**Background**

Owners of flats and small houses in warm regions often have one ceiling outlet per room and ceilings of about 2.6 m. They want cooling and light from that outlet, in a style that suits rattan and dark wood furniture, with metalwork like aged brass. The product is a ceiling fan with a single globe light.

**Goals**

- Sweep between 950 and 1,200 mm, with three speeds.
- Air blown down in summer and up in winter.
- Speed and light worked from the floor, by controls no higher than 2.2 m. Direction may be changed from a step.
- One person can install it, with both hands free while connecting the wires.

**Constraints**

- In a 2.6 m room, all turning parts stay at least 2.3 m above the floor. The globe's bottom is at most 460 mm below the ceiling.
- Ceilings may be 3 degrees out of level, and the fan must still hang true.
- Mass at most 5.5 kg. The suspension carries 150 N.
- It survives a 20 N pull on a hand control, and 10 N pressed down near a blade's tip during dusting.
- Supply 230 V, 50 Hz, three cores. The fan draws at most 60 W on high.
- It takes any E27 lamp up to 60 mm across, 110 mm long and 60 W.
- Life: 8 hours a day for 10 years, in dry rooms (IP20). A 3 mm test pin must not enter the motor.
- It must pass IEC 60335-2-80 for fans and IEC 60598 for luminaires.
- Volume 50,000 a year, at a factory cost of at most €30.
- The maker is a pressed-metal lighting works with its own plastics moulding. It neither winds coils nor blows glass, and it assembles by hand at benches.

## Design

## What the room and the hand ask for

The light hangs below the blades, so its wires must pass through the middle of a turning motor. The 460 mm limit has to hold ceiling fixing, motor, switches and globe, which leaves room for only a short rod.

The load cases are:

- **Hanging:** 4 x 4.79 x 9.81 = 188 N. IEC 60598 asks for four times the weight, hung on the fan, which is more than the brief's 150 N.
- **Dusting:** 10 N at about 510 mm from the axis.
- **Control pull:** 20 N down, outside the globe.
- **Motor reaction:** at 50 W and the field's 429 rpm, torque is at most 50 / 44.9 = 1.1 Nm.

## Choices that fix the layout

| Choice | Taken | Alternative | Why it loses |
|---|---|---|---|
| Motor | Outer rotor round a standing hollow shaft | Turning shaft | The lamp's wires would need slip rings |
| Drive | Capacitor induction motor, pull switches | DC motor with electronics | A driver board and remote strain the €30 aim |
| Hanging | Ball in a conical seat | Fixed flange | At 3 degrees, opposite blade tips differ by 1,067 x sin 3 = 56 mm |
| Blades | 5 mm board | 1 mm steel | Four weigh 1.4 kg against 0.6 kg, which brings the fan to the 5.5 kg limit |
| Cane | Moulded panel | Woven cane | Cutting and stretching cane by hand costs labour |

Four blades give two opposite pairs, which can be matched by weight.

## Hanging plumb without turning

A nylon ball of 56 mm diameter sits on the canopy's conical lip and carries the rod on a 6 mm cross pin. A tongue on the locking plate stands in a groove of the ball and stops the motor from turning the rod. At 1.1 Nm and a radius of 23.5 mm it takes 47 N.

The rod is 21 x 1.5 mm tube. Through a pin hole it keeps 73 mm² of steel, so 188 N and the fan's own 47 N give 3.2 MPa. Its lower end is pinned in a coupling, which is screwed on the shaft's M12 x 1 thread. A dog-point screw stands in a slot of the shaft, so the thread cannot unwind in either direction of running.

With the ball alone, a hard push, or just the 10 N of dusting, would swing the fan 19 degrees, until a blade's tip meets the ceiling, where a running blade can break. So a flared sleeve round the rod stands on the coupling, and its rim meets the canopy's lip at 7 degrees, or at 8 once the pins' play is taken up. That is at least 4 more than the ceiling needs, and keeps the tips about 100 mm off it. The rim reaches in to 0.1 mm from the ball, which turns with it, so the lip lands on it with its whole 1.2 mm. A rim 0.6 mm off the ball would catch only 0.5 mm, and the play of sleeve and ball could let it slip past the lip and jam. The sleeve's bore is narrowest at its top, 0.1 mm off the rod, and with all play taken up 0.6 mm of the lip is still caught. The lip can only press the rim down. In dusting it does so with at most 10 x 510 / 21.7 = 235 N, which holds the ball in its seat instead of levering it off. The coupling takes this force; a set screw only keeps the sleeve from rattling. Damp air can lengthen the nylon sleeve by about 0.7%, or 0.4 mm, which costs a degree of swing and closes the gap to the ball. The ball swells too and lifts the rod by about 0.3 mm, which costs most of another degree and leaves about 5. The moulded sizes of both have yet to allow for that.

For wiring, the canopy hangs by a screw hole on a hook of the ceiling plate. The hook's 7 mm throat takes the 5.25 mm of wall between hole and rim. The canopy then lifts on to two started screws and turns 8 degrees in sloping slots.

## A motor that lets the lamp wires through

The shaft has an 8 mm bore. Seven wires of 2.3 mm, packed six round one, need 6.9 mm. The stator is pressed on the shaft, and the rotor runs outside it with a 0.3 mm air gap. Fourteen poles need no gearing.

The upper cover hangs the rotor on the upper 6202 bearing. A wave washer under the lower bearing takes up end play. The upper bearing carries about 25 N of turning weight and 60 N from the washer. That is light for a 6202 rated near 7.7 kN.

Capacitors in series with the motor give medium and low speed. A slide switch swaps the ends of the auxiliary winding to reverse the air.

## Blades that survive dusting

Each blade iron is 2.5 mm S355 with a 36 mm neck. Two opposed bends, one of them skewed, pitch the blade by 11 degrees. With 10 N near the tip, the neck sees 10 x 424 / 37.5 = 113 MPa. That is too close to the yield of soft drawing steel, hence S355. The blade sees about 9 MPa at its outer screws.

## Light, heat and controls below the blades

A keyed top plate carries the switch housing on the shaft. The fitter closes the housing from below. Its 48 slots let lamp heat out, and an 8 mm glass-fibre pad shields the capacitor. Three thumbscrews reach under the globe's lip and carry the glass without clamping it hard. Bead chains run over the globe and end in pendants.

## Pieces, materials and processes at 50,000 a year

| Piece | Material | Process | What it asks of the shape |
|---|---|---|---|
| Ceiling and locking plates | DC01, zinc plated | Stamp, tap; bend the ceiling plate's tabs | 2 mm for threads |
| Top plate | S355, zinc plated | Stamp, tap | 2.5 mm, flat |
| Canopy, switch housing, fitter | DC01, brass plated | Draw, pierce; tap the fitter | One thickness each, rounded corners |
| Motor covers | DC01, brass plated | Draw, pierce, bore seats | Stock on the seats |
| Blade irons | S355, brass plated | Stamp, bend | Straight bend lines |
| Rotor cage | Aluminium A380 | Die cast round laminations, turn, tap, paint | Draft, turning stock |
| Shaft | C45 | Turn, mill, grind | Lead-ins at the seats |
| Coupling | 11SMnPb30, brass plated | Turn, drill, tap | Wall for set screws |
| Downrod | S235 tube, brass plated | Saw, drill | Stock tube |
| Hanger ball | PA6 | Mould, tap | Cored walls, draft |
| Rod stop | PA6, brass-coloured | Mould, drill, tap | Draft, with the bore cored from below; true height, as 0.4 mm is a degree of swing |
| Blades | MDF, wood-grain foil | Rout, drill, press on the foil, varnish | Rounded pocket corners |
| Cane panels | ABS | Mould | Even 1.2 mm |

Stator, laminations, bearings, switches, capacitor, lampholder, lamp, globe and fasteners are bought.

## From bench to ceiling

1. Press stator and bearings on the shaft. Press the lower cover on the rotor and roll its rim into the groove, so that this cover needs no screws. Lay in the wave washer, join the two and screw down the upper cover.
2. Fit the coupling, then the switch housing. Wire the switches and lampholder, and close with the fitter.
3. Pin the rod, slide the ball up to the pin and the canopy up to the ball. Stand the stop on the coupling, pass the rod through it, pin the rod in the coupling and tighten the stop's screw.
4. Fix the ceiling plate, hook up the fan, connect it, and screw the canopy home.
5. Screw on the blades with their irons, then fit lamp, globe and pendants.

## Check against the brief

| Target | Verdict |
|---|---|
| Sweep 950 to 1,200 mm | Met: about 1,067 mm |
| Three speeds, at most 60 W on high | Switching provided; speeds and power to be tested (motor rated 50 W) |
| Both air directions | Provided by the slide switch; to be tested |
| Controls at 2.2 m or lower | Met: pendants end 1.97 and 1.99 m above the floor |
| One installer, hands free | Hook provided; to be tested, as the rod's stop makes the fan hang askew on it |
| Turning parts at 2.3 m or higher | Met: lowest is the motor's lower cover, at 2.37 m |
| Globe within 460 mm | Met: 415 mm |
| Ceiling 3 degrees out | Range met: the stop lets the ball swing 7 to 8 degrees as drawn. Hanging true isn't shown: how far friction in the seat holds the fan off plumb is to be worked out and tested |
| Mass 5.5 kg | Met: the pieces add up to about 4.79 kg |
| Suspension 150 N | To be tested, at 188 N; stress in the rod is low |
| 20 N on a control, 10 N on a blade | To be tested, with the stop; irons at 113 MPa |
| E27 lamp, 60 x 110 mm, 60 W | Size met, with 6 mm below the lamp; heat to be tested |
| 10 years' life | 29,200 h; bearing load is low, grease and switches to be tested; the capacitor's life class isn't specified yet, and must be A of IEC 60252-1 (30,000 h) |
| IP20, 3 mm pin | Pin met: motor vents are 2.5 mm wide; IP20 to be tested |
| Both standards | To be tested, with the better insulated stator |
| €30 | Not costed: made pieces, bought parts and bench labour must be added up before release; served by the induction motor, foiled board, moulded cane and bought standard parts |

Weak spots still open:

- A380 conducts worse than pure aluminium. The estimate for high is about 185 rpm, still to be tested.
- Beside each pin the rod leaves only 6 mm for the supply wires, which bundle to 5 mm.
- The turning metal reaches earth only through the bearings. So the stator is ordered with reinforced insulation between winding and rotor, which may raise its price; its leads need it only up to the earthed shaft, whose side hole has no room for thicker ones.
- The cable clip's grip on the leads is not yet measured. A pull test must prove it, or the clip must change.
- With the chains, the fan reaches 635 mm below the ceiling.
- The capacitor is rated 85 °C. With a 60 W lamp and a room at 30 °C it is estimated at 66 °C, still to be tested.

design.py (build123d, millimetres) builds the pieces and their assembly, and ends with product, the parts list, where each made piece names the folder of its shop programs. Its other words: bodies: what moves as one, the first standing still; joins: how the copies of a body hold; joints: a tree, each at 0 in the pose drawn; holds_by: the pair that keeps a setting, or hand, or load; lifts_off: kept on by its weight, or free to be pulled out; flexible: thin and springy; stops: copies that meet at the end of a range; cables: drawn only; order: each copy with the way it comes from, and how far; show: about six seconds of the product at work; stands: false if it is held, hung or bolted down; mounted: what a wall, door or bench holds; set: formed after fitting; in_place: wound, tied or threaded where it sits; carries: the load of its use; yearly: how many are made in a year; spec: the ratings, loads, sizes and flows of such a product; turn: leaves its place by turning; lead: screwed in along its way. Part 1 of 2:

FILE: design.py
"""Ceiling fan, 230 V 50 W, with four cane-panelled blades and a globe light."""
import math

from build123d import *


# Heights
GLOBE_Z = 220  # its bottom; the pull chains hang this far below it
CEILING_Z = GLOBE_Z + 415
CANOPY_Z = GLOBE_Z + 359.5  # underside of its floor
MOTOR_Z = GLOBE_Z + 226.5  # middle of the band
FITTER_Z = GLOBE_Z + 141.5

# Clearance holes
M3_HOLE, M4_HOLE, M5_HOLE, M10_HOLE, M12_HOLE = 3.4, 4.5, 5.5, 10.2, 12.2
BEND_K = 0.38  # bends have an inside radius of one thickness

# Canopy
CANOPY_R, CANOPY_H, CANOPY_T = 65, 53.5, 1
OPENING_R, CONE_DEPTH, CONE_ANGLE = 25.2, 2, math.radians(57)  # a conical lip seats the ball
CANOPY_PROFILE = [  # outside: r, z, corner radius
    (OPENING_R - 2 * CONE_DEPTH / math.tan(CONE_ANGLE), -2 * CONE_DEPTH), (OPENING_R, 0, 1), (42.5, 0, 12), (49.5, 18.5, 2.5), (CANOPY_R, 26, 21), (CANOPY_R, CANOPY_H)]
CANOPY_SCREW_Z = 46
CANOPY_SCREW_ANGLES = [side + a for side in (0, 180) for a in (-10, 10)]
CANOPY_TURN = 4
BAYONET_TURN, BAYONET_DROP = 8, 1.2  # two slots hang it on started screws, and its weight keeps it at their ends
TONGUE_TURN = 80
FLOOR_HOLE_R, FLOOR_HOLE_ANGLE, FLOOR_HOLE_D = 29.5, 62, 7

# Ceiling plate
PLATE_L, PLATE_W, PLATE_T, PLATE_CORNER = 110, 42, 2, 3
EAR_W, EAR_H, EAR_R, EAR_CORNER = 12, 14, CANOPY_R - CANOPY_T - 0.8, 5
COLLAR_H = 1  # of the extruded, tapped holes
TAB_R, EARTH_TAB_H, EARTH_TAB_HOLE = 30, 15, 9
HOOK_X, HOOK_W, HOOK_H = 43, 16, 22.5  # the canopy hangs toward the shank, off the plate's end, and leaves strip and clip free
HOOK_PRONG, HOOK_THROAT = 3, 7  # the throat takes the canopy's wall between a screw hole and the rim
HOOK_EDGE = HOOK_X - HOOK_W / 2
PRONG_X = HOOK_EDGE + HOOK_PRONG
SHANK_X = PRONG_X + HOOK_THROAT
HOOK_CUTS = [  # across the tab, down from the plate: the hook passes through a screw hole of the canopy
    [(SHANK_X, 19), (PRONG_X, 19), (PRONG_X, 13), (HOOK_EDGE, 13), (HOOK_EDGE, 6), (SHANK_X, 6)],
    [(PRONG_X, HOOK_H), (HOOK_EDGE, HOOK_H), (HOOK_EDGE, HOOK_H - HOOK_PRONG)]]  # lets the hole round the corner
SUPPLY_HOLE_D = 20
ANCHOR_X, ANCHOR_SLOT = 43, (12, 6.5)
CLIP_HOLE, CLIP_REACH, CLIP_T = (22, 6), 9, 2.4
CLIP_BORE = 4.5  # screwed shut, it squeezes the three leads, which bundle to 5
CLIP_R = (CLIP_BORE + CLIP_T) / 2
WIRE_D = 2.3  # 0.75 mm2, 105 C
STRIP_X, STRIP_PITCH, STRIP_W, STRIP_BLOCK, STRIP_WIRE_Z = -24, 8, 16.5, 6.4, 3.4

# Locking plate
LOCK_T, LOCK_R0, LOCK_R1 = 2, 26.2, 34.2
TONGUE_W, TONGUE_TIP, TONGUE_PLAY, SWING = 4.5, 22.5, 2, 4

# Hanger ball, about its centre
BALL_R, BALL_WALL, BALL_TOP, BALL_BOTTOM = 28, 2.5, -1, -25.4
BALL_Z = CANOPY_Z + (BALL_R + CANOPY_T - OPENING_R * math.sin(CONE_ANGLE)) / math.cos(CONE_ANGLE)
GROOVE_W, GROOVE_DEPTH, GROOVE_END = 7, 3.5, 13.5
BALL_PIN_Z, BALL_RIB = -6, 2
BALL_SCREW_Z, BALL_SCREW_ANGLE = -18.5, 210
PIN_D, PIN_HOLE, CROSS_PIN_L, CLEVIS_L, CLEVIS_WASHER_T = 6, 6.2, 45, 35, 0.5

# Motor, about the middle of the band
COVER_R, COVER_T, BAND_W = 86, 1.2, 4.5
SKIM = 0.15  # bored out of the drawn seats
COVER_TOP, CROWN_Z, COVER_BOTTOM = 15.5, 19.5, -15.5
BEARING_BORE, BEARING_D, BEARING_W = 15, 35, 11  # 6202
POCKET_D = BEARING_D + 0.01  # H7: the covers slide on, and the wave washer seats both outer rings
UPPER_BEARING_Z, LOWER_BEARING_Z, WAVE_H = 18.5, -43.5, 1.7
POCKET_R, POCKET_HOLE_R = BEARING_D / 2 - SKIM + COVER_T, 12
UPPER_FLOOR, LOWER_FLOOR = UPPER_BEARING_Z + BEARING_W, LOWER_BEARING_Z - WAVE_H
POCKET_TOP, POCKET_BOTTOM = UPPER_FLOOR - SKIM + COVER_T, LOWER_FLOOR + SKIM - COVER_T
UPPER_PROFILE = [(COVER_R, BAND_W / 2), (COVER_R, COVER_TOP, 2.4), (66, COVER_TOP, 2.4), (61, CROWN_Z, 4), (POCKET_R, CROWN_Z, 2.4), (POCKET_R, POCKET_TOP, 2.2), (POCKET_HOLE_R, POCKET_TOP)]
LOWER_PROFILE = [(POCKET_HOLE_R, POCKET_BOTTOM), (POCKET_R, POCKET_BOTTOM, 2.2), (POCKET_R, -34, 2.4), (46, -28, 150), (72, -19, 4), (75, COVER_BOTTOM, 2.4), (COVER_R, COVER_BOTTOM, 4), (COVER_R, -BAND_W / 2)]
SEAT_D, SEAT_END = 170, 10.5  # the covers' bore on the rotor
CRIMP, CRIMP_Z = 0.5, -BAND_W / 2 - 1.5  # the lower cover's rim is rolled into a groove
COVER_VENT_R, COVER_VENT_L, COVER_VENT_W, COVER_VENTS = 44, 22, 2.5, 24  # too narrow for a 3 mm test pin
SCREW_R, FOOT_ANGLE = 80, 20
BLADES, BLADE_TURN = 4, 42.5
BLADE_ANGLES = [BLADE_TURN + i * 360 / BLADES for i in range(BLADES)]
COVER_SCREW_ANGLES = [(i + 0.5) * 360 / BLADES for i in range(BLADES)]
IRON_SCREW_ANGLES = [i * 360 / BLADES + a for i in range(BLADES) for a in (-FOOT_ANGLE, FOOT_ANGLE)]
STATOR_D, STATOR_BORE, STACK, POLES, AIR_GAP = 130, 19.5, 10, 14, 0.3
COIL_H, COIL_DEPTH, COIL_RINGS = 26, 12, [(48.5, 19.5, 0), (31.5, 13, 180 / POLES)]  # inner radius, width, turn
SLOT_OPENING = 2  # main and auxiliary slots all open to the air gap
CORE_D, BARS, BAR_D, BRIDGE = 153, 53, 4, 0.4  # the bridge is the iron between a bar and the air gap
BAR_R = STATOR_D / 2 + AIR_GAP + BRIDGE + BAR_D / 2
RING_R, RING_TOP = 65.5, 9
SKIRT_R, SKIRT_END, ROTOR_STOCK, RIM_STOCK = 82.7, -11, 0.6, 1
BOSS_D, BOSS_END = 10, 1.5
ROTOR_TOP, ROTOR_BOTTOM = COVER_TOP - COVER_T, COVER_BOTTOM + COVER_T
ROTOR_SLIP_D, ROTOR_PRESS_D = SEAT_D - 0.06, SEAT_D + 0.08
ROTOR_LOWER = [(81, ROTOR_BOTTOM), (ROTOR_PRESS_D / 2, SKIRT_END + 1.5), (ROTOR_PRESS_D / 2, CRIMP_Z), (SEAT_D / 2 - CRIMP - 0.1, -2), (ROTOR_SLIP_D / 2, -1.2)]
ROTOR_UPPER = [(ROTOR_SLIP_D / 2, RING_TOP - 2), (84.3, RING_TOP + 1), (84.3, ROTOR_TOP - 1), (83.4, ROTOR_TOP)]

# Shaft
SHAFT_BORE, COLLAR_D, SHAFT_NECK_D, SHAFT_THREAD = 8, 21, 19.2, 12  # M12 x 1
SHAFT_SEAT_D, STATOR_SEAT_D = BEARING_BORE + 0.005, STATOR_BORE + 0.04  # 6202 on k5
UPPER_SHOULDER, LOWER_SHOULDER, THREAD_L = 32.5, -48, 15
END_CHAMFER, LEAD_IN = 0.7, 1
BUSH_D, BUSH_L = 9, 4  # counterbores, so that the bushes leave the whole bore free
KEY_ANGLE = 180  # the side with lead hole, slot and flat
LEAD_HOLE_D, LEAD_HOLE_Z = 7, 11.5
DOG_SLOT, DOG_D, DOG_L = (5, 3), 2.5, 1.25  # the dog point of the lock screw, ISO 4028 M4, stands in this slot
FLAT_R, FLAT_END = 5.3, LOWER_SHOULDER - 0.3  # keys the top plate

# Coupling
COUPLING_Z = MOTOR_Z + UPPER_SHOULDER
COUPLING_D, COUPLING_NECK, COUPLING_H, SOCKET_Z = 30, 22, 33, THREAD_L
COUPLING_LEAD_D, COUPLING_LEAD = 13, 2.7  # clears the run-out of the shaft's thread
CLEVIS_Z, SHAFT_SCREW_Z, ROD_SCREW_Z = 24.5, 7, 26

# Downrod
ROD_D, ROD_WALL, ROD_L, ROD_HOLE = 21, 1.5, 104, 21.4
ROD_Z = COUPLING_Z + SOCKET_Z + 0.5

# Rod stop, from its foot on the coupling: r, z
STOP_Z, STOP_H, STOP_SCREW_Z = COUPLING_Z + COUPLING_H, 62.7, 8  # its rim meets the canopy's lip when the rod swings 7 degrees
STOP_PROFILE = [(ROD_D / 2 + 0.3, 0), (14, 0), (14.8, 51), (23.3, 59.5), (23.5, STOP_H), (20.45, STOP_H), (13, 54.7), (ROD_D / 2 + 0.1, 54.7)]  # close to ball and rod at the top, so that the lip can't slip in behind the rim

# Blade iron, in the flat, x from the motor's axis; half outlines: x, y, corner radius
IRON_T, NECK = 2.5, 18
IRON_BENDS = [(95, 19, -36), (106, 0, 32.5)]  # x, skew, angle: together they pitch the blade by 11 degrees
IRON_OUTLINE = [(67.5, 34.5, 6.5), (82, 34.5, 6.5), (84.5, NECK, 2), (111, NECK, 6), (137, 50, 48), (175, 50, 7.4), (175, 35, 7), (148.5, 33, 18), (148.5, 8, 16), (155.5, 0, 1)]
IRON_WINDOW = [(125.5, 13, 35), (138.5, 29.5, 1), (137, 8, 15), (141, 0, 1)]
FOOT_HOLES = [(SCREW_R * math.cos(math.radians(FOOT_ANGLE)), s * SCREW_R * math.sin(math.radians(FOOT_ANGLE))) for s in (-1, 1)]
BLADE_HOLES = [(117, 0), (167, -42), (167, 42)]

# Blade and cane panel, in the iron's flat
BLADE_T, BLADE_TIP = 5, 535
BLADE_OUTLINE = [(107.5, 19, 12), (134, 50.5, 45), (517, 61.5, 20), (524, 20, 60), (BLADE_TIP + 0.5, 0, 2)]
CANE_OUTLINE = [(233, 10, 20), (243, 24.5, 18), (469, 32.5, 14), (479, 0, 55)]
CANE_T, RECESS_DEPTH, RECESS_PLAY = 1.2, 1.5, 0.5
CANE_PITCH, CANE_X, CANE_HOLES = 12.8, 355, (19, 5)
CANE_EYE_D, CANE_GAP_D, CANE_GAP_R, CANE_WEB = 7, 1.8, 2.9, 0.9

# Switch housing, from its top
HOUSING_Z = MOTOR_Z + LOWER_SHOULDER
HOUSING_R, HOUSING_H, HOUSING_T = 40, 47.5, 0.8
HOUSING_PROFILE = [(HOUSING_R, -HOUSING_H), (HOUSING_R, 0, 3.2), (M12_HOLE / 2, 0)]
SIDE_SCREW_Z, SIDE_SCREW_HOLE = FITTER_Z - 6.5, 3.8
SIDE_ANGLES = [48, 168, 288]
PULL_SWITCHES = [(82, -27), (98, -11)]  # speed and light: angle, z
REVERSE_ANGLE, REVERSE_Z = 152, -20
SWITCH_NECK, SWITCH_NUT_H, PULL = 13, 8, 15
SLIDER, SLIDER_TRAVEL, REVERSE_PITCH, REVERSE_W, FRAME_T, FRAME_THREAD = 4, 5, 23, 10, 0.8, 2.2
CAPACITOR, CAPACITOR_AT, CAPACITOR_EAR_T, HOUSING_EARTH = (47, 20, 30), (0, -21.2), 2.5, (24, 14)
SPLICE_PLACES = [(40, -15), (15, -20), (126, -23)]  # live, motor feed and neutral: angle, z
SPLICE_R, SPLICE_L, SPLICE_MOUTH = 17, 20, 9

# Top plate, which carries the switch housing on three arms
TOP_T, TOP_HUB_D, ARM_W, ARM_R, ARM_SCREW_R = 2.5, 30, 16, 36.5, 33
ARM_ANGLES = [90, 210, 330]

# Fitter, from its top
FITTER_R, FITTER_H, FITTER_T, SPIGOT_R = 42.5, 31.5, 1.5, HOUSING_R - HOUSING_T - 0.25
FITTER_PROFILE = [(FITTER_R, -FITTER_H), (FITTER_R, -12.6, 3), (SPIGOT_R, -11.1, 1.5), (SPIGOT_R, 0, 4), (M10_HOLE / 2, 0)]
THUMB_Z = -21
THUMB_D, THUMB_L, THUMB_SQUEEZE = 3, 8, 0.25  # into the neck band
SHIELD_D, SHIELD_T = 70, 8  # keeps the lamp's heat from the capacitor
VENT_L, VENT_W, VENT_SLANT, VENT_ROW, VENTS = 9, 2.6, 25, 3.7, 8  # slots a row between two thumbscrews
VENT_PLACES = [(a + (i + 1) * 120 / (VENTS + 1), THUMB_Z + s * VENT_ROW, s * VENT_SLANT) for a in SIDE_ANGLES for i in range(VENTS) for s in (-1, 1)]

# Globe for an 80 mm fitter, E27 holder and A60 lamp
GLOBE_PROFILE = [(0, 0), (20, 4), (37, 13), (52, 24.5), (67, 39.5), (77.5, 55), (83.5, 76), (80, 89), (69.5, 98), (56, 103.5), (42, 108), (36, 114)]
GLASS_T, NECK_R, LIP_R, LIP_H, BAND_T = 2, 36, 40, 4, 1
LIP_Z = FITTER_Z - GLOBE_Z + THUMB_Z + THUMB_D / 2 + BAND_T
HOLDER_Z, HOLDER_D, HOLDER_H, CONTACT_Z, E27_D = FITTER_Z - FITTER_T, 40, 48, 22, 26.5
PENDANT_R, PENDANT_L, BELLY_Z = 86, 25, GLOBE_Z + 76

UP = (Align.CENTER, Align.CENTER, Align.MIN)
DOWN = (Align.CENTER, Align.CENTER, Align.MAX)
FLIP = Rot(180, 0, 0)


def radial(r, angle, z):
    """A place on a round wall: z points out of it, x down."""
    return Rot(0, 0, angle) * Pos(r, 0, z) * Rot(0, 90, 0)


def polar(r, angle, z=0):
    return Rot(0, 0, angle) * Pos(r, 0, z)


def symmetric(half):
    """The face whose upper half runs through these rounded corners."""
    corners = half + [(x, -y, r) for x, y, r in reversed(half) if y]
    with BuildSketch() as face:
        with BuildLine():
            FilletPolyline([c[:2] for c in reversed(corners)], radius=[c[2] for c in reversed(corners)], close=True)
        make_face()
    return face.sketch


def wall(profile, t):
    """The section of sheet that lies to the left of a profile."""
    with BuildSketch() as face:
        with BuildLine():
            FilletPolyline([p[:2] for p in profile], radius=[p[2] for p in profile[1:-1]])
            offset(amount=t, side=Side.LEFT)
        make_face()
    return face.sketch


def drawn(profile, t):
    with BuildPart() as cup:
        with BuildSketch(Plane.XZ):
            add(wall(profile, t))
        revolve(axis=Axis.Z)
    return cup.part


def turned(*profile):
    with BuildPart() as round_piece:
        with BuildSketch(Plane.XZ):
            with BuildLine():
                Polyline(profile, close=True)
            make_face()
        revolve(axis=Axis.Z)
    return round_piece.part


def allowance(angle, t=IRON_T):
    return math.radians(abs(angle)) * (1 + BEND_K) * t


def fold(x, skew, angle, share=1):
    """Where the iron's flat comes to lie, so far through one bend."""
    line, length = Pos(x, 0) * Rot(0, 0, skew), allowance(angle)
    pivot = 2 * IRON_T if angle > 0 else -IRON_T
    return line * Pos(-length / 2, 0, pivot) * Rot(0, -angle * share, 0) * Pos(length * (0.5 - share), 0, -pivot) * line.inverse()


# Made pieces

PLATE_TABS = [*[(a, 0, EAR_R, EAR_W, EAR_H) for a in CANOPY_SCREW_ANGLES], (90, HOOK_X, TAB_R, HOOK_W, HOOK_H), (270, 0, TAB_R, EAR_W, EARTH_TAB_H)]  # angle, offset, reach, width, height
EAR_HOLE_Z = CANOPY_Z + CANOPY_SCREW_Z - CEILING_Z + PLATE_T
TAB_HOLES = [*[radial(EAR_R, a, EAR_HOLE_Z) for a in CANOPY_SCREW_ANGLES], radial(TAB_R, 270, -EARTH_TAB_HOLE)]
STRIP_HOLES = [(STRIP_X, s * STRIP_PITCH / 2) for s in (-1, 1)]
PLATE_THREADS = [*[(4, COLLAR_H, p) for p in TAB_HOLES], *[(2.5, COLLAR_H, Pos(*p, PLATE_T)) for p in STRIP_HOLES], (3, 0, Pos(*CLIP_HOLE, PLATE_T))]  # size, collar, place


def make_ceiling_plate():
    with BuildPart() as plate:
        with BuildSketch():
            RectangleRounded(PLATE_L, PLATE_W, PLATE_CORNER)
        extrude(amount=PLATE_T)
        for angle, aside, reach, width, height in PLATE_TABS:
            with BuildSketch(Plane.XZ.rotated((0, 0, angle)).offset(aside)):
                add(wall([(reach, -height), (reach, PLATE_T, 2 * PLATE_T), (reach - 16, PLATE_T)], PLATE_T))
            extrude(amount=width / 2, both=True)
        fillet(plate.edges().filter_by_position(Axis.Z, -EAR_H, -EAR_H).filter_by(lambda e: e.length < EAR_W / 2), EAR_CORNER)  # the ears lead the canopy on
        with BuildSketch(Plane.XZ):  # the canopy hangs on this hook while it is wired
            for cut in HOOK_CUTS:
                Polygon([(x, -z) for x, z in cut], align=None)
        extrude(amount=TAB_R, dir=(0, 1, 0), mode=Mode.SUBTRACT)
        with BuildSketch():
            Circle(SUPPLY_HOLE_D / 2)
            with Locations((-ANCHOR_X, 0), (ANCHOR_X, 0)):
                SlotOverall(*ANCHOR_SLOT)
        extrude(amount=PLATE_T, mode=Mode.SUBTRACT)
        for size, collar, place in PLATE_THREADS:
            with Locations(place):
                Cylinder((size + PLATE_T) / 2, PLATE_T + collar, align=DOWN)
                Hole(size / 2, PLATE_T + collar)
    return plate.part


LOCK_SCREWS = [polar(FLOOR_HOLE_R, s * FLOOR_HOLE_ANGLE) for s in (-1, 1)]
FLOOR_HOLES = [(M3_HOLE, Rot(0, 0, TONGUE_TURN) * p) for p in LOCK_SCREWS] + [(FLOOR_HOLE_D, Rot(0, 0, TONGUE_TURN + 180) * p) for p in LOCK_SCREWS]
CANOPY_SCREWS = [radial(CANOPY_R, CANOPY_TURN + a, CANOPY_SCREW_Z) for a in CANOPY_SCREW_ANGLES]
CANOPY_HOLES = CANOPY_SCREWS[::2]
BAYONET_END, BAYONET_MOUTH = [(CANOPY_R - CANOPY_T / 2) * math.sin(math.radians(CANOPY_TURN + CANOPY_SCREW_ANGLES[1] - a)) for a in (0, BAYONET_TURN)]
BAYONET = [(BAYONET_END, CANOPY_SCREW_Z), (BAYONET_MOUTH, CANOPY_SCREW_Z - BAYONET_DROP), (BAYONET_MOUTH, CANOPY_H)]  # middle line of a slot: y, z


def make_canopy():
    with BuildPart() as canopy:
        add(drawn(CANOPY_PROFILE, CANOPY_T))
        split(bisect_by=Plane.XY.offset(-CONE_DEPTH))
        for d, place in FLOOR_HOLES:
            with Locations(place):
                Hole(d / 2, 3)
        with Locations(CANOPY_HOLES):
            Hole(M4_HOLE / 2, 3)
        with BuildSketch(Plane.YZ, Plane.YZ.rotated((0, 0, 180))):
            for ends in zip(BAYONET, BAYONET[1:]):
                SlotArc(Edge.make_line(*ends), M4_HOLE)
        extrude(amount=CANOPY_R, mode=Mode.SUBTRACT)
    return canopy.part


def make_locking_plate():
    with BuildPart() as plate:
        with BuildSketch():
            SlotArc(Edge.make_circle((LOCK_R0 + LOCK_R1) / 2, start_angle=-FLOOR_HOLE_ANGLE - 3, end_angle=FLOOR_HOLE_ANGLE + 3), LOCK_R1 - LOCK_R0)
            with Locations((TONGUE_TIP, 0)):
                RectangleRounded(8, TONGUE_W, 1, align=(Align.MIN, Align.CENTER))
            with Locations(LOCK_SCREWS):
                Circle(3 / 2, mode=Mode.SUBTRACT)  # M3
        extrude(amount=LOCK_T)
    return plate.part


def ball_rib(width, top, angles, start=0):
    """Drafted slabs that run outward through the ball."""
    with BuildPart() as ribs:
        with BuildSketch(*[Plane(Rot(0, 0, a) * Plane.YZ.offset(start).location) for a in angles]):
            with Locations((0, top)):
                Trapezoid(width, top + BALL_R, 89.3, align=(Align.CENTER, Align.MAX))
        extrude(amount=BALL_R)
    return ribs.part

def ball_moulding():
    hub_r, inner_r = ROD_HOLE / 2 + BALL_WALL - 0.1, BALL_R - BALL_WALL
    with BuildPart() as room:
        Sphere(inner_r, rotation=(0, 0, 60))
        add(ball_rib(GROOVE_W + 2 * BALL_WALL, 0, (0, 180)), mode=Mode.SUBTRACT)  # the wall steps in behind the grooves
        Sphere(inner_r - GROOVE_DEPTH, rotation=(0, 0, 60))
        split(bisect_by=Plane.XY, keep=Keep.BOTTOM)
        Cone(hub_r + 0.4, hub_r, BALL_R, align=DOWN, mode=Mode.SUBTRACT)
        add(ball_rib(BALL_RIB, 0, (60, 120, 240, 300)), mode=Mode.SUBTRACT)
        fillet(room.edges().filter_by(lambda e: e.center().Z < BALL_TOP), 0.7)
        add(ball_rib(7, BALL_SCREW_Z + 3.5, [BALL_SCREW_ANGLE]), mode=Mode.SUBTRACT)  # pad for the set screw
    with BuildPart() as grooves:
        add(ball_rib(GROOVE_W, 0, (0, 180), GROOVE_END))
        Sphere(BALL_R - GROOVE_DEPTH, rotation=(0, 0, 60), mode=Mode.SUBTRACT)
    with BuildPart() as ball:
        Sphere(BALL_R)
        add(turned((ROD_HOLE / 2, BALL_BOTTOM), (BALL_R, BALL_BOTTOM), (BALL_R, BALL_TOP), (ROD_HOLE / 2 + 0.25, BALL_TOP)), mode=Mode.INTERSECT)
        add([room.part, grooves.part], mode=Mode.SUBTRACT)
        with BuildSketch(Plane.XZ):  # saddle of the cross pin
            with BuildLine():
                seat = CenterArc((0, BALL_PIN_Z + (PIN_HOLE - PIN_D) / 2), PIN_HOLE / 2, 180, 180)
                Polyline(seat @ 0, (-PIN_HOLE / 2 - 0.1, 0), (PIN_HOLE / 2 + 0.1, 0), seat @ 1)
            make_face()
        extrude(amount=CROSS_PIN_L / 2, both=True, mode=Mode.SUBTRACT)
    return ball.part

def make_hanger_ball():
    with BuildPart() as ball:
        add(ball_moulding())
        with Locations(radial(0, BALL_SCREW_ANGLE, BALL_SCREW_Z)):
            Cylinder(4 / 2, BALL_R, align=UP, mode=Mode.SUBTRACT)  # M4
    return ball.part


ROD_HOLES_Z = [COUPLING_Z + CLEVIS_Z - ROD_Z, BALL_Z + BALL_PIN_Z - ROD_Z]


def make_downrod():
    with BuildPart() as rod:
        Cylinder(ROD_D / 2, ROD_L, align=UP)
        Hole(ROD_D / 2 - ROD_WALL)
        with Locations([radial(0, 90, z) for z in ROD_HOLES_Z]):
            Hole(PIN_HOLE / 2)
    return rod.part


def make_rod_stop():
    with BuildPart() as stop:
        add(turned(*STOP_PROFILE))
        with Locations(radial(0, 0, STOP_SCREW_Z)):
            Cylinder(4 / 2, COUPLING_D, align=UP, mode=Mode.SUBTRACT)  # M4
    return stop.part


COUPLING_OUTSIDE = [(COUPLING_NECK / 2 - 0.5, 0), (COUPLING_NECK / 2, 0.5), (COUPLING_NECK / 2, SOCKET_Z - 3), (COUPLING_D / 2, SOCKET_Z), (COUPLING_D / 2, COUPLING_H)]
LOCK_ANGLE = KEY_ANGLE - TONGUE_TURN


def make_coupling():
    with BuildPart() as coupling:
        add(turned((0, 0), *COUPLING_OUTSIDE, (0, COUPLING_H)))
        with Locations((0, 0, COUPLING_H)):
            CounterBoreHole(SHAFT_THREAD / 2, ROD_HOLE / 2, COUPLING_H - SOCKET_Z)  # M12 x 1
        Hole(COUPLING_LEAD_D / 2, COUPLING_LEAD)
        with Locations(radial(0, 90, CLEVIS_Z)):
            Hole(PIN_HOLE / 2)
        with Locations(radial(0, LOCK_ANGLE, SHAFT_SCREW_Z), radial(0, 0, ROD_SCREW_Z)):
            Cylinder(4 / 2, COUPLING_D, align=UP, mode=Mode.SUBTRACT)  # M4
    return coupling.part


SHAFT_END, SHAFT_TOP = LOWER_SHOULDER - THREAD_L, UPPER_SHOULDER + THREAD_L
SHAFT_UPPER = [  # from the end to the collar: diameter, z
    (SHAFT_THREAD - 2 * END_CHAMFER, SHAFT_TOP), (SHAFT_THREAD, SHAFT_TOP - END_CHAMFER), (SHAFT_THREAD, UPPER_SHOULDER),
    (BEARING_BORE - LEAD_IN / 2, UPPER_SHOULDER), (SHAFT_SEAT_D, UPPER_SHOULDER - LEAD_IN), (SHAFT_SEAT_D, UPPER_BEARING_Z),
    (SHAFT_NECK_D, UPPER_BEARING_Z), (SHAFT_NECK_D, STACK / 2 + LEAD_IN), (STATOR_SEAT_D, STACK / 2), (STATOR_SEAT_D, -STACK / 2), (COLLAR_D, -STACK / 2)]
SHAFT_LOWER = [
    (SHAFT_THREAD - 2 * END_CHAMFER, SHAFT_END), (SHAFT_THREAD, SHAFT_END + END_CHAMFER), (SHAFT_THREAD, LOWER_SHOULDER),
    (BEARING_BORE - LEAD_IN / 2, LOWER_SHOULDER), (SHAFT_SEAT_D, LOWER_SHOULDER + LEAD_IN), (SHAFT_SEAT_D, LOWER_BEARING_Z + BEARING_W), (COLLAR_D, LOWER_BEARING_Z + BEARING_W)]
SHAFT_MOUTHS = [Pos(0, 0, SHAFT_TOP), Pos(0, 0, SHAFT_END) * FLIP]
DOG_SLOT_Z = UPPER_SHOULDER + SHAFT_SCREW_Z + 0.5  # the coupling is run home and eased back, a turn at most, until the dog drops in


def make_shaft():
    with BuildPart() as shaft:
        add(turned((0, SHAFT_END), *[(d / 2, z) for d, z in SHAFT_LOWER + SHAFT_UPPER[::-1]], (0, SHAFT_TOP)))
        with Locations(SHAFT_MOUTHS):
            CounterBoreHole(SHAFT_BORE / 2, BUSH_D / 2, BUSH_L)
        with Locations(radial(0, KEY_ANGLE, LEAD_HOLE_Z)):
            Cylinder(LEAD_HOLE_D / 2, COLLAR_D, align=UP, mode=Mode.SUBTRACT)
        with BuildSketch(radial(0, KEY_ANGLE, DOG_SLOT_Z)):
            SlotOverall(*DOG_SLOT)
        with BuildSketch(radial(FLAT_R, KEY_ANGLE, FLAT_END)):
            Rectangle(THREAD_L, SHAFT_THREAD, align=(Align.MIN, Align.CENTER))
        extrude(amount=SHAFT_THREAD, mode=Mode.SUBTRACT)
    return shaft.part


ROTOR_SCREWS = [polar(SCREW_R, a) for a in COVER_SCREW_ANGLES + IRON_SCREW_ANGLES]


def rotor_casting():
    """The cage as cast round the laminations; the die parts at the top of the stack."""
    parting, rim_r = STACK / 2, SEAT_D / 2 + RIM_STOCK
    with BuildPart() as cage:
        add(turned((RING_R, parting), (RING_R + 0.3, RING_TOP), (rim_r - 0.2, RING_TOP), (rim_r, parting), (rim_r - 0.35, SKIRT_END), (SKIRT_R + 0.6, SKIRT_END), (SKIRT_R, parting)))
        add(turned((RING_R, -parting), (RING_R + 0.3, -RING_TOP), (CORE_D / 2 - 0.3, -RING_TOP), (CORE_D / 2, -parting)))
        with Locations((0, 0, parting)), Locations(ROTOR_SCREWS):
            Cone(BOSS_D / 2, BOSS_D / 2 - 0.4, ROTOR_TOP + ROTOR_STOCK - parting, align=UP)
            Cone(BOSS_D / 2 - 0.2, BOSS_D / 2, parting - BOSS_END, align=DOWN)
        with BuildSketch(Plane.XY.offset(parting)):  # feet that seat on the lower cover
            with PolarLocations(SCREW_R - 0.5, BLADES):
                Rectangle(10, 4)
        extrude(amount=ROTOR_BOTTOM - ROTOR_STOCK - parting, taper=2)
        Cylinder(CORE_D / 2, STACK, mode=Mode.SUBTRACT)
        with PolarLocations(BAR_R, BARS):
            Cylinder(BAR_D / 2, STACK)
    return cage.part


def make_rotor_cage():
    with BuildPart() as cage:
        add(rotor_casting())
        add(turned((0, ROTOR_BOTTOM), *ROTOR_LOWER, *ROTOR_UPPER, (0, ROTOR_TOP)), mode=Mode.INTERSECT)
        with Locations((0, 0, ROTOR_TOP)), Locations(ROTOR_SCREWS):
            Hole(5 / 2, ROTOR_TOP - BOSS_END)  # M5
    return cage.part


UPPER_HOLES = [Pos(0, 0, COVER_TOP) * p for p in ROTOR_SCREWS]
UPPER_VENTS = [polar(COVER_VENT_R, i * 360 / COVER_VENTS, CROWN_Z) for i in range(COVER_VENTS)]


def make_upper_cover():
    with BuildPart() as cover:
        add(drawn(UPPER_PROFILE, COVER_T))
        Cylinder(SEAT_D / 2, SEAT_END, align=UP, mode=Mode.SUBTRACT)
        Cylinder(POCKET_D / 2, UPPER_FLOOR, align=UP, mode=Mode.SUBTRACT)  # 6202 bearing
        with Locations(UPPER_HOLES):
            Hole(M5_HOLE / 2, 3)
        with BuildSketch(*UPPER_VENTS):
            SlotOverall(COVER_VENT_L, COVER_VENT_W)
        extrude(amount=-3, mode=Mode.SUBTRACT)
    return cover.part


def lower_cover_blank():
    with BuildPart() as cover:
        add(drawn(LOWER_PROFILE, COVER_T))
        Cylinder(SEAT_D / 2, SEAT_END, align=DOWN, mode=Mode.SUBTRACT)
        Cylinder(POCKET_D / 2, -LOWER_FLOOR, align=DOWN, mode=Mode.SUBTRACT)  # 6202 bearing
    return cover.part


def make_lower_cover():
    with BuildPart() as cover:
        add(lower_cover_blank())
        split(bisect_by=Plane.XY.offset(CRIMP_Z), keep=Keep.BOTTOM)
        add(turned((SEAT_D / 2, CRIMP_Z), (COVER_R, CRIMP_Z), (COVER_R - CRIMP, -BAND_W / 2), (SEAT_D / 2 - CRIMP, -BAND_W / 2)))
    return cover.part


def make_blade_iron():
    with BuildPart() as blank:
        with BuildSketch():
            add(symmetric(IRON_OUTLINE))
            add(symmetric(IRON_WINDOW), mode=Mode.SUBTRACT)
            with Locations(FOOT_HOLES + BLADE_HOLES):
                Circle(M5_HOLE / 2, mode=Mode.SUBTRACT)
        extrude(amount=IRON_T)
    flat, place = blank.part, Location()
    with BuildPart() as iron:
        for x, skew, angle in IRON_BENDS:
            cuts = {share: Plane(Pos(x, 0) * Rot(0, 0, skew) * Rot(0, 90, 0)).offset((share - 0.5) * allowance(angle)) for share in (0, 0.5, 1)}
            add(place * flat.split(cuts[0], Keep.BOTTOM))
            loft([place * fold(x, skew, angle, share) * section(flat, cut, mode=Mode.PRIVATE).face() for share, cut in cuts.items()])
            flat, place = flat.split(cuts[1], Keep.TOP), place * fold(x, skew, angle)
        add(place * flat)
    return iron.part


def make_blade():
    with BuildPart() as blade:
        with BuildSketch():
            add(symmetric(BLADE_OUTLINE))
            with Locations(BLADE_HOLES):
                Circle(M5_HOLE / 2, mode=Mode.SUBTRACT)
        extrude(amount=BLADE_T)
        with BuildSketch():
            add(symmetric(CANE_OUTLINE))
            offset(amount=RECESS_PLAY)
        extrude(amount=RECESS_DEPTH, mode=Mode.SUBTRACT)
    return blade.part


def make_cane_panel():
    outline = symmetric(CANE_OUTLINE).face()
    eyes = [p.position + (CANE_X, 0) for p in GridLocations(CANE_PITCH, CANE_PITCH, *CANE_HOLES)]
    crossings = [p.position + (CANE_X, 0) for p in GridLocations(CANE_PITCH, CANE_PITCH, *[n + 1 for n in CANE_HOLES])]
    gaps = [c + p.position for c in crossings for p in PolarLocations(CANE_GAP_R, 4)]
    holes = []
    for centre, r in [(e, CANE_EYE_D / 2) for e in eyes] + [(g, CANE_GAP_D / 2) for g in gaps]:
        room = outline.outer_wire().distance_to(centre) - CANE_WEB if outline.is_inside(centre) else -CANE_WEB
        if room >= r or r > 1:  # at the edge an eye is cut open, or keeps a web
            holes.append(Pos(centre) * Circle(room if r / 2 < room < r else r))
    with BuildPart() as panel:  # woven cane as a flat moulding
        with BuildSketch():
            add(outline)
            add(holes, mode=Mode.SUBTRACT)
        extrude(amount=CANE_T)
    return panel.part


ARM_SCREWS = [polar(ARM_SCREW_R, a) for a in ARM_ANGLES]  # the last one also carries the capacitor


def make_top_plate():
    with BuildPart() as plate:
        with BuildSketch() as outline:
            Circle(TOP_HUB_D / 2)
            with Locations([polar(ARM_R / 2, a) for a in ARM_ANGLES]):
                SlotOverall(ARM_R, ARM_W)
            fillet(outline.vertices().sort_by_distance((0, 0))[:6], 4)
            Circle(M12_HOLE / 2, mode=Mode.SUBTRACT)
            with Locations(polar(FLAT_R + 0.1, KEY_ANGLE)):
                Rectangle(2, SHAFT_THREAD, align=(Align.MIN, Align.CENTER))  # the hole's flat
            with Locations(ARM_SCREWS):
                Circle(3 / 2, mode=Mode.SUBTRACT)  # M3
        extrude(amount=TOP_T)
    return plate.part


REVERSE_AT = radial(HOUSING_R, REVERSE_ANGLE, REVERSE_Z)
REVERSE_SCREWS = [REVERSE_AT * Pos(s * REVERSE_PITCH / 2, 0) for s in (-1, 1)]
SLIDER_SLOT = (SLIDER + SLIDER_TRAVEL + 1, SLIDER + 1)
HOUSING_HOLES = [
    *[(SIDE_SCREW_HOLE, radial(HOUSING_R, a, SIDE_SCREW_Z - HOUSING_Z)) for a in SIDE_ANGLES],
    *[(M10_HOLE, radial(HOUSING_R, a, z)) for a, z in PULL_SWITCHES],
    *[(M3_HOLE, p) for p in REVERSE_SCREWS + ARM_SCREWS],
    (M4_HOLE, Pos(*HOUSING_EARTH)),
]


def make_switch_housing():
    with BuildPart() as housing:
        add(drawn(HOUSING_PROFILE, HOUSING_T))
        for d, place in HOUSING_HOLES:
            with Locations(place):
                Hole(d / 2, 3)
        with BuildSketch(REVERSE_AT):
            RectangleRounded(*SLIDER_SLOT, 0.5)
        extrude(amount=-3, mode=Mode.SUBTRACT)
    return housing.part


SPIGOT_THREADS = [radial(SPIGOT_R, a, SIDE_SCREW_Z - FITTER_Z) for a in SIDE_ANGLES]
THUMB_THREADS = [radial(FITTER_R, a, THUMB_Z) for a in SIDE_ANGLES]
FITTER_VENTS = [radial(FITTER_R, a, z) * Rot(0, 0, 90 + slant) for a, z, slant in VENT_PLACES]


def make_fitter():
    with BuildPart() as fitter:
        add(drawn(FITTER_PROFILE, FITTER_T))
        with BuildSketch(*FITTER_VENTS):
            SlotOverall(VENT_L, VENT_W)
        extrude(amount=-2 * FITTER_T, mode=Mode.SUBTRACT)
        with Locations(SPIGOT_THREADS + THUMB_THREADS):
            Hole(THUMB_D / 2, 2 * FITTER_T)  # M3
    return fitter.part


# Bought pieces


def make_rotor_core():
    with BuildPart() as core:
        Cylinder(CORE_D / 2, STACK)
        Hole(STATOR_D / 2 + AIR_GAP)
        with PolarLocations(BAR_R, BARS):
            Hole(BAR_D / 2)
    return core.part


def make_windings():
    with BuildPart() as coils:
        for r, width, turn in COIL_RINGS:
            with BuildSketch(*[radial(r, turn + i * 360 / POLES, 0) for i in range(POLES)]):
                RectangleRounded(COIL_H, width, 5)
                Rectangle(STACK, width - 8, mode=Mode.SUBTRACT)
            extrude(amount=COIL_DEPTH)
    return coils.part


def make_stator_core():
    with BuildPart() as core:
        with BuildSketch():
            Circle(STATOR_D / 2)
            Circle(STATOR_BORE / 2, mode=Mode.SUBTRACT)
            with PolarLocations(22, 6):
                Circle(6, mode=Mode.SUBTRACT)
            for r, width, turn in COIL_RINGS:  # neighbouring coils share a slot
                side = [Vector(x, width / 2).rotate(Axis.Z, -180 / POLES) for x in (r, r + COIL_DEPTH)]
                with PolarLocations(0, POLES, turn + 180 / POLES):
                    Polygon([(p.X, p.Y) for p in side] + [(p.X, -p.Y) for p in reversed(side)], align=None, mode=Mode.SUBTRACT)
                with PolarLocations(r + COIL_DEPTH / 2, POLES, turn + 180 / POLES):
                    Rectangle(STATOR_D / 2 - r, SLOT_OPENING, align=(Align.MIN, Align.CENTER), mode=Mode.SUBTRACT)
        extrude(amount=STACK / 2, both=True)
        add(make_windings(), mode=Mode.SUBTRACT)
    return core.part


def make_ring(bore, outside, height):
    with BuildPart() as ring:
        Cylinder(outside / 2, height, align=UP)
        Hole(bore / 2)
    return ring.part


def make_bush(bore, outside, length, flange, height):
    with BuildPart() as bush:
        Cylinder(outside / 2, length, align=DOWN)
        Cylinder(flange / 2, height, align=UP)
        Hole(bore / 2)
    return bush.part


def make_cable_clip():
    with BuildPart() as clip:
        with BuildSketch(Plane.XZ):
            with Locations((CLIP_REACH, CLIP_R)):
                Circle(CLIP_R)
            Polygon((-5, 0), (CLIP_REACH, 0), (CLIP_REACH, CLIP_T), (-5, CLIP_T), align=None)
            with Locations((CLIP_REACH, CLIP_R)):
                Circle(CLIP_BORE / 2, mode=Mode.SUBTRACT)
        extrude(amount=5, both=True)
        Hole(M3_HOLE / 2)
    return clip.part


def make_bearing_ring(bore, outside):
    with BuildPart() as ring:
        add(make_ring(bore, outside, BEARING_W))
        chamfer(ring.edges().filter_by(GeomType.CIRCLE), 0.3)
    return ring.part


def make_wave_washer():
    t = 0.4
    rise = (WAVE_H - t) / 2
    turns = [math.radians(10 * i) for i in range(36)]
    rims = [Edge.make_spline([(r * math.cos(a), r * math.sin(a), rise + rise * math.cos(3 * a)) for a in turns], periodic=True) for r in (14.5, 17.3)]
    with BuildPart() as washer:
        extrude(Face.make_surface_from_curves(*rims), amount=t, dir=(0, 0, 1))
    return washer.part


def make_screw(d, length, head, height):
    with BuildPart() as screw:
        Cylinder(head / 2, height, align=UP)
        fillet(screw.edges().sort_by(Axis.Z)[-1], 0.55 * height)
        Cylinder(d / 2, length, align=DOWN)
        with Locations((0, 0, height)), PolarLocations(0, 2, angular_range=180):
            Box(0.5 * head, 0.12 * head, 0.5 * height, align=DOWN, mode=Mode.SUBTRACT)
    return screw.part

def make_set_screw(d, length):
    with BuildPart() as screw:
        Cylinder(d / 2, length, align=DOWN)
        chamfer(screw.edges().sort_by(Axis.Z)[0], 0.12 * d)
        with BuildSketch():
            RegularPolygon(d / 4, 6, major_radius=False)
        extrude(amount=-2.5, mode=Mode.SUBTRACT)
    return screw.part


def make_lock_screw():
    with BuildPart() as screw:
        add(make_set_screw(4, 6))
        add(turned((DOG_D / 2, -6), (DOG_D / 2, DOG_L - 6), (2, DOG_L - 4 - DOG_D / 2), (2, -6)), mode=Mode.SUBTRACT)
    return screw.part


def make_nut(d, flats, height):
    with BuildPart() as nut:
        with BuildSketch():
            RegularPolygon(flats / 2, 6, major_radius=False)
            Circle(d / 2, mode=Mode.SUBTRACT)
        extrude(amount=height)
    return nut.part


def make_lock_nut():
    with BuildPart() as nut:
        add(make_nut(5, 8, 4.7))
        with Locations((0, 0, 4.7)):
            Cone(3.75, 3.2, 1.5, align=UP)
        Hole(5 / 2)
    return nut.part


def make_thumbscrew():
    with BuildPart() as screw:
        Cylinder(3.5, 3, align=UP)
        fillet(screw.edges().sort_by(Axis.Z)[-1], 0.6)
        with PolarLocations(3.6, 18):
            Cylinder(0.35, 3, align=UP, mode=Mode.SUBTRACT)  # knurl
        Cylinder(THUMB_D / 2, THUMB_L, align=DOWN)
    return screw.part


def make_cross_pin():
    with BuildPart() as pin:
        Cylinder(PIN_D / 2, CROSS_PIN_L, align=UP)
        chamfer(pin.edges().filter_by(GeomType.CIRCLE), 0.6)
    return pin.part


def make_clevis_pin():
    with BuildPart() as pin:
        Cylinder(PIN_D / 2, CLEVIS_L, align=DOWN)
        Cylinder(5, 2, align=UP)
        with Locations(Pos(0, 0, 3.2 - CLEVIS_L) * Rot(0, 90, 0)):
            Hole(0.8)
    return pin.part


def make_split_pin():
    with BuildPart() as pin:
        Cylinder(0.65, PIN_D + 0.8, align=DOWN)
        with Locations(Pos(0, 0, 1.2) * Rot(90, 0, 0)):
            Cylinder(1.35, 1)
            Hole(0.65)
        with Locations([Pos(0, 0, -PIN_D - 0.4) * Rot(0, s * 60, 0) for s in (-1, 1)]):
            Cylinder(0.4, 5.5, align=DOWN)
    return pin.part


def make_earth_tag():
    with BuildPart() as tag:
        with BuildSketch():
            Circle(4)
            Rectangle(7, 2.8, align=(Align.MIN, Align.CENTER))
            Circle(2.15, mode=Mode.SUBTRACT)
        extrude(amount=0.75)
        with Locations(Pos(6.2, 0, 1.7) * Rot(0, 90, 0)):
            Cylinder(1.65, 4.8, align=UP)
    return tag.part

def make_terminal_strip():
    with BuildPart() as strip:
        Box(3 * STRIP_PITCH - 3, 5.1, STRIP_BLOCK, align=UP)
        with GridLocations(STRIP_PITCH, 0, 3, 1):
            Box(STRIP_PITCH - 1, STRIP_W, STRIP_BLOCK, align=UP)
            with GridLocations(0, 8.4, 1, 2):
                Cylinder(3.05, 13, align=UP)
                with Locations((0, 0, 13)):
                    Hole(2.25, 4)
            with Locations(Pos(0, 0, STRIP_WIRE_Z) * Rot(90, 0, 0)):
                Hole(2.2)
        with GridLocations(STRIP_PITCH, 0, 2, 1):
            Hole(1.35)
    return strip.part


def make_terminal_tubes():
    with BuildPart() as tubes:
        with GridLocations(STRIP_PITCH, 0, 3, 1), Locations(Pos(0, 0, STRIP_WIRE_Z) * Rot(90, 0, 0)):
            Cylinder(2.2, STRIP_W - 4)
            Hole(1.4)
    return tubes.part


def make_splice():
    """As crimped shut on its wires."""
    return turned((3.2, 0), (3.8, 0), (3.8, SPLICE_MOUTH), (2.6, SPLICE_MOUTH + 2), (2.6, SPLICE_L), (0, SPLICE_L), (0, SPLICE_MOUTH), (3.2, SPLICE_MOUTH))


def make_pull_switch(speeds):
    with BuildPart() as switch:
        if speeds:
            with Locations(Pos(0, 0, -14) * Rot(90, 0, 0)):
                Cylinder(12, 16)
        else:
            with Locations((0, 0, -2)):
                Box(14, 12, 20, align=DOWN)
        Cylinder(SWITCH_NECK / 2, 5, align=DOWN)
        Cylinder(10 / 2, 7, align=UP)  # M10 x 1
        with Locations((0, 0, 7)):
            Hole(1.8, 7)
    return switch.part


def make_pendant():
    return turned((0, 0), (2, 0), (5, 6 - PENDANT_L), (3.5, 1.5 - PENDANT_L), (0, -PENDANT_L))


def make_reverse_frame():
    with BuildPart() as frame:
        Box(REVERSE_PITCH + 7, REVERSE_W, FRAME_T, align=DOWN)
        Box(SLIDER + SLIDER_TRAVEL, SLIDER + 0.2, FRAME_T, align=DOWN, mode=Mode.SUBTRACT)
        with GridLocations(REVERSE_PITCH, 0, 2, 1):
            Cylinder(2.1, FRAME_THREAD, align=DOWN)
            Hole(3 / 2)  # M3
    return frame.part


def make_reverse_switch():
    with BuildPart() as switch:
        with Locations((0, 0, -FRAME_T)):
            Box(16, REVERSE_W, 11 - FRAME_T, align=DOWN)
            Box(SLIDER + SLIDER_TRAVEL + 3, SLIDER + 2.2, 2.4, align=DOWN, mode=Mode.SUBTRACT)
    return switch.part


def make_slider():
    with BuildPart() as slider:
        with Locations((0, 0, -3.1)):
            Box(SLIDER + 2, SLIDER + 2, 2.2, align=UP)
            Box(SLIDER, SLIDER, 7.5, align=UP)
    return slider.part


def make_capacitor():
    with BuildPart() as capacitor:
        with Locations(CAPACITOR_AT):
            Box(*CAPACITOR, align=DOWN)
        fillet(capacitor.edges().filter_by(Axis.Z), 3)
        with BuildSketch():
            with Locations(ARM_SCREWS[-1].position):
                Circle(4)
                Rectangle(9, 8, align=(Align.MAX, Align.CENTER))
                Circle(M3_HOLE / 2, mode=Mode.SUBTRACT)
        extrude(amount=-CAPACITOR_EAR_T)
    return capacitor.part


def make_lamp_holder():
    with BuildPart() as holder:
        add(turned((5, 0), (13, 0), (HOLDER_D / 2, 10), (HOLDER_D / 2, HOLDER_H), (17, HOLDER_H), (17, HOLDER_H - 4), (E27_D / 2 + 0.5, HOLDER_H - 4), (E27_D / 2 + 0.5, CONTACT_Z - 1.5), (3.5, CONTACT_Z - 1.5), (3.5, 17), (E27_D / 2 + 0.5, 17), (E27_D / 2 + 0.5, 10), (5, 10)))  # M10 x 1 entry
        with Locations((E27_D / 2 + 0.25, 0, 14)):
            Box(0.8, 4, 12, align=UP, mode=Mode.SUBTRACT)
    return holder.part


def make_heat_shield():
    """As the holder's shoulder squeezes it against the fitter."""
    return turned((13, 0), (SHIELD_D / 2 - 1, 0), (SHIELD_D / 2, 1), (SHIELD_D / 2, SHIELD_T), (13 + 0.7 * SHIELD_T, SHIELD_T))


def make_holder_contacts():
    with BuildPart() as contacts:
        with Locations((0, 0, CONTACT_Z + 2.5)):
            add(make_ring(E27_D, E27_D + 0.9, HOLDER_H - CONTACT_Z - 6.5))  # E27 shell
        with Locations((E27_D / 2 + 0.25, 0, 14)):
            Box(0.4, 3, 12, align=UP)
        with Locations((0, 0, CONTACT_Z)):
            Cylinder(3.5, 6, align=DOWN)
    return contacts.part


def make_lamp_cap():
    return turned((0, 0), (4, 0), (5.3, 1.2), (6.6, 1.2), (10.5, 4), (12.4, 4.4), (E27_D / 2, 6), (E27_D / 2, 23), (0, 23))  # E27


def make_lamp_bulb():
    with BuildPart() as bulb:
        with BuildSketch(Plane.XZ):
            with BuildLine():
                dome = CenterArc((0, 78), 30, -32, 122)
                side = Spline((14.5, 25), dome @ 0, tangents=((0.1, 1), dome % 0))
                Polyline(side @ 0, (14.5, 23), (0, 23), dome @ 1)
            make_face()
        revolve(axis=Axis.Z)
    return bulb.part


def make_globe():
    with BuildPart() as globe:
        with BuildSketch(Plane.XZ):
            with BuildLine():
                outside = Spline(GLOBE_PROFILE, tangents=((1, 0), (0, 1)))
                inside = Spline([outside @ (i / 30) + (outside % (i / 30)).rotate(Axis.Z, 90) * GLASS_T for i in range(31)], tangents=((1, 0), (0, 1)))
                Polyline(outside @ 1, (NECK_R, LIP_Z), (LIP_R, LIP_Z), (LIP_R, LIP_Z + LIP_H), (NECK_R - GLASS_T, LIP_Z + LIP_H), inside @ 1)
                Line(outside @ 0, inside @ 0)
            make_face()
        revolve(axis=Axis.Z)
    return globe.part


def make_neck_band():
    """As stretched on the neck."""
    return turned((NECK_R, 0), (LIP_R, 0), (LIP_R, -BAND_T), (NECK_R + BAND_T, -BAND_T), (NECK_R + BAND_T, -7), (NECK_R, -7))


# Places

PLATE = Pos(0, 0, CEILING_Z - PLATE_T) * Rot(0, 0, CANOPY_TURN)
STRIP = PLATE * Pos(STRIP_X, 0, -COLLAR_H) * Rot(0, 0, 90) * FLIP
STRIP_SCREWS = [PLATE * Pos(*p, -COLLAR_H - STRIP_BLOCK) * FLIP for p in STRIP_HOLES]
PLATE_EARTH = PLATE * TAB_HOLES[-1]
CLIP = PLATE * Pos(*CLIP_HOLE) * Rot(0, 0, 90) * FLIP
CANOPY = Pos(0, 0, CANOPY_Z)
LOCK = CANOPY * Rot(0, 0, TONGUE_TURN)
HANG = Rot(0, 0, TONGUE_TURN)
BALL = Pos(0, 0, BALL_Z) * HANG
TONGUE_WAY = ((LOCK * Pos(TONGUE_TIP + 1, 0, CANOPY_T + LOCK_T / 2)).position - BALL.position).normalized()
COUPLING = Pos(0, 0, COUPLING_Z) * HANG
STOP = Pos(0, 0, STOP_Z) * HANG
CLEVIS = COUPLING * radial(COUPLING_D / 2, 90, CLEVIS_Z)
DOG_TIP_R = math.sqrt(SHAFT_THREAD**2 - DOG_SLOT[1] ** 2) / 2 - (DOG_SLOT[1] - DOG_D) / 2 - DOG_L  # the cone behind the dog bears on the slot's edges
LOCK_SCREW = COUPLING * radial(DOG_TIP_R + 6, LOCK_ANGLE, SHAFT_SCREW_Z)
MOTOR = Pos(0, 0, MOTOR_Z)
LEAD_BUSH = MOTOR * radial(SHAFT_NECK_D / 2, KEY_ANGLE, LEAD_HOLE_Z)
ROTOR = MOTOR * Rot(0, 0, BLADE_TURN)
IRONS = [MOTOR * Rot(0, 0, a) * Pos(0, 0, COVER_TOP) for a in BLADE_ANGLES]
CRESCENTS = [iron * fold(*IRON_BENDS[0]) * fold(*IRON_BENDS[1]) for iron in IRONS]
BLADE_SCREWS = [crescent * Pos(*hole) for crescent in CRESCENTS for hole in BLADE_HOLES]
COVER_SCREWS = [ROTOR * polar(SCREW_R, a, COVER_TOP) for a in COVER_SCREW_ANGLES]
IRON_SCREWS = [iron * Pos(*hole, IRON_T) for iron in IRONS for hole in FOOT_HOLES]
HOUSING = Pos(0, 0, HOUSING_Z)
HOUSING_INSIDE = HOUSING_R - HOUSING_T
SPEED, LIGHT = [HOUSING * radial(math.sqrt(HOUSING_INSIDE**2 - (SWITCH_NECK / 2) ** 2), a, z) * Rot(0, 0, 90) for a, z in PULL_SWITCHES]
SWITCH_NUTS = [HOUSING * radial(HOUSING_R, a, z) for a, z in PULL_SWITCHES]
REVERSE = HOUSING * radial(math.sqrt(HOUSING_INSIDE**2 - (REVERSE_W / 2) ** 2), REVERSE_ANGLE, REVERSE_Z)
UNDER_TOP = HOUSING * Pos(0, 0, -HOUSING_T)
UNDER_PLATE = UNDER_TOP * Pos(0, 0, -TOP_T)
EARTH = UNDER_TOP * Pos(*HOUSING_EARTH) * Rot(0, 0, -60) * FLIP
CAPACITOR_EAR = UNDER_PLATE * ARM_SCREWS[-1] * Pos(0, 0, -CAPACITOR_EAR_T) * FLIP
LIVE, FEED, NEUTRAL = SPLICES = [HOUSING * radial(SPLICE_R, a, z) for a, z in SPLICE_PLACES]  # they hang on their wires
SIDE_SCREWS = [radial(HOUSING_R, a, SIDE_SCREW_Z) for a in SIDE_ANGLES]
FITTER = Pos(0, 0, FITTER_Z)
HOLDER = Pos(0, 0, HOLDER_Z) * FLIP
LAMP = HOLDER * Pos(0, 0, CONTACT_Z)
GLOBE = Pos(0, 0, GLOBE_Z)
CHAINS = [polar(PENDANT_R, a, BELLY_Z) for a, _ in PULL_SWITCHES]
PENDANTS = [polar(PENDANT_R, a, z) for (a, _), z in zip(PULL_SWITCHES, (2 * PENDANT_L, PENDANT_L))]

if __name__ == "__main__":
    iron, blade, cane = make_blade_iron(), make_blade(), make_cane_panel()
    inner_ring, outer_ring = make_bearing_ring(BEARING_BORE, 21.4), make_bearing_ring(22, BEARING_D)
    m5_screw, m4_screw, m3_screw = make_screw(5, 14, 9.5, 3.7), make_screw(4, 8, 8, 3.1), make_screw(3, 5, 5.6, 2.4)
    m5_washer, m4_washer, m3_washer = make_ring(5.1, 9.2, 1.2), make_ring(4.1, 7.6, 0.9), make_ring(3.1, 6.2, 0.8)
    tag = make_earth_tag()
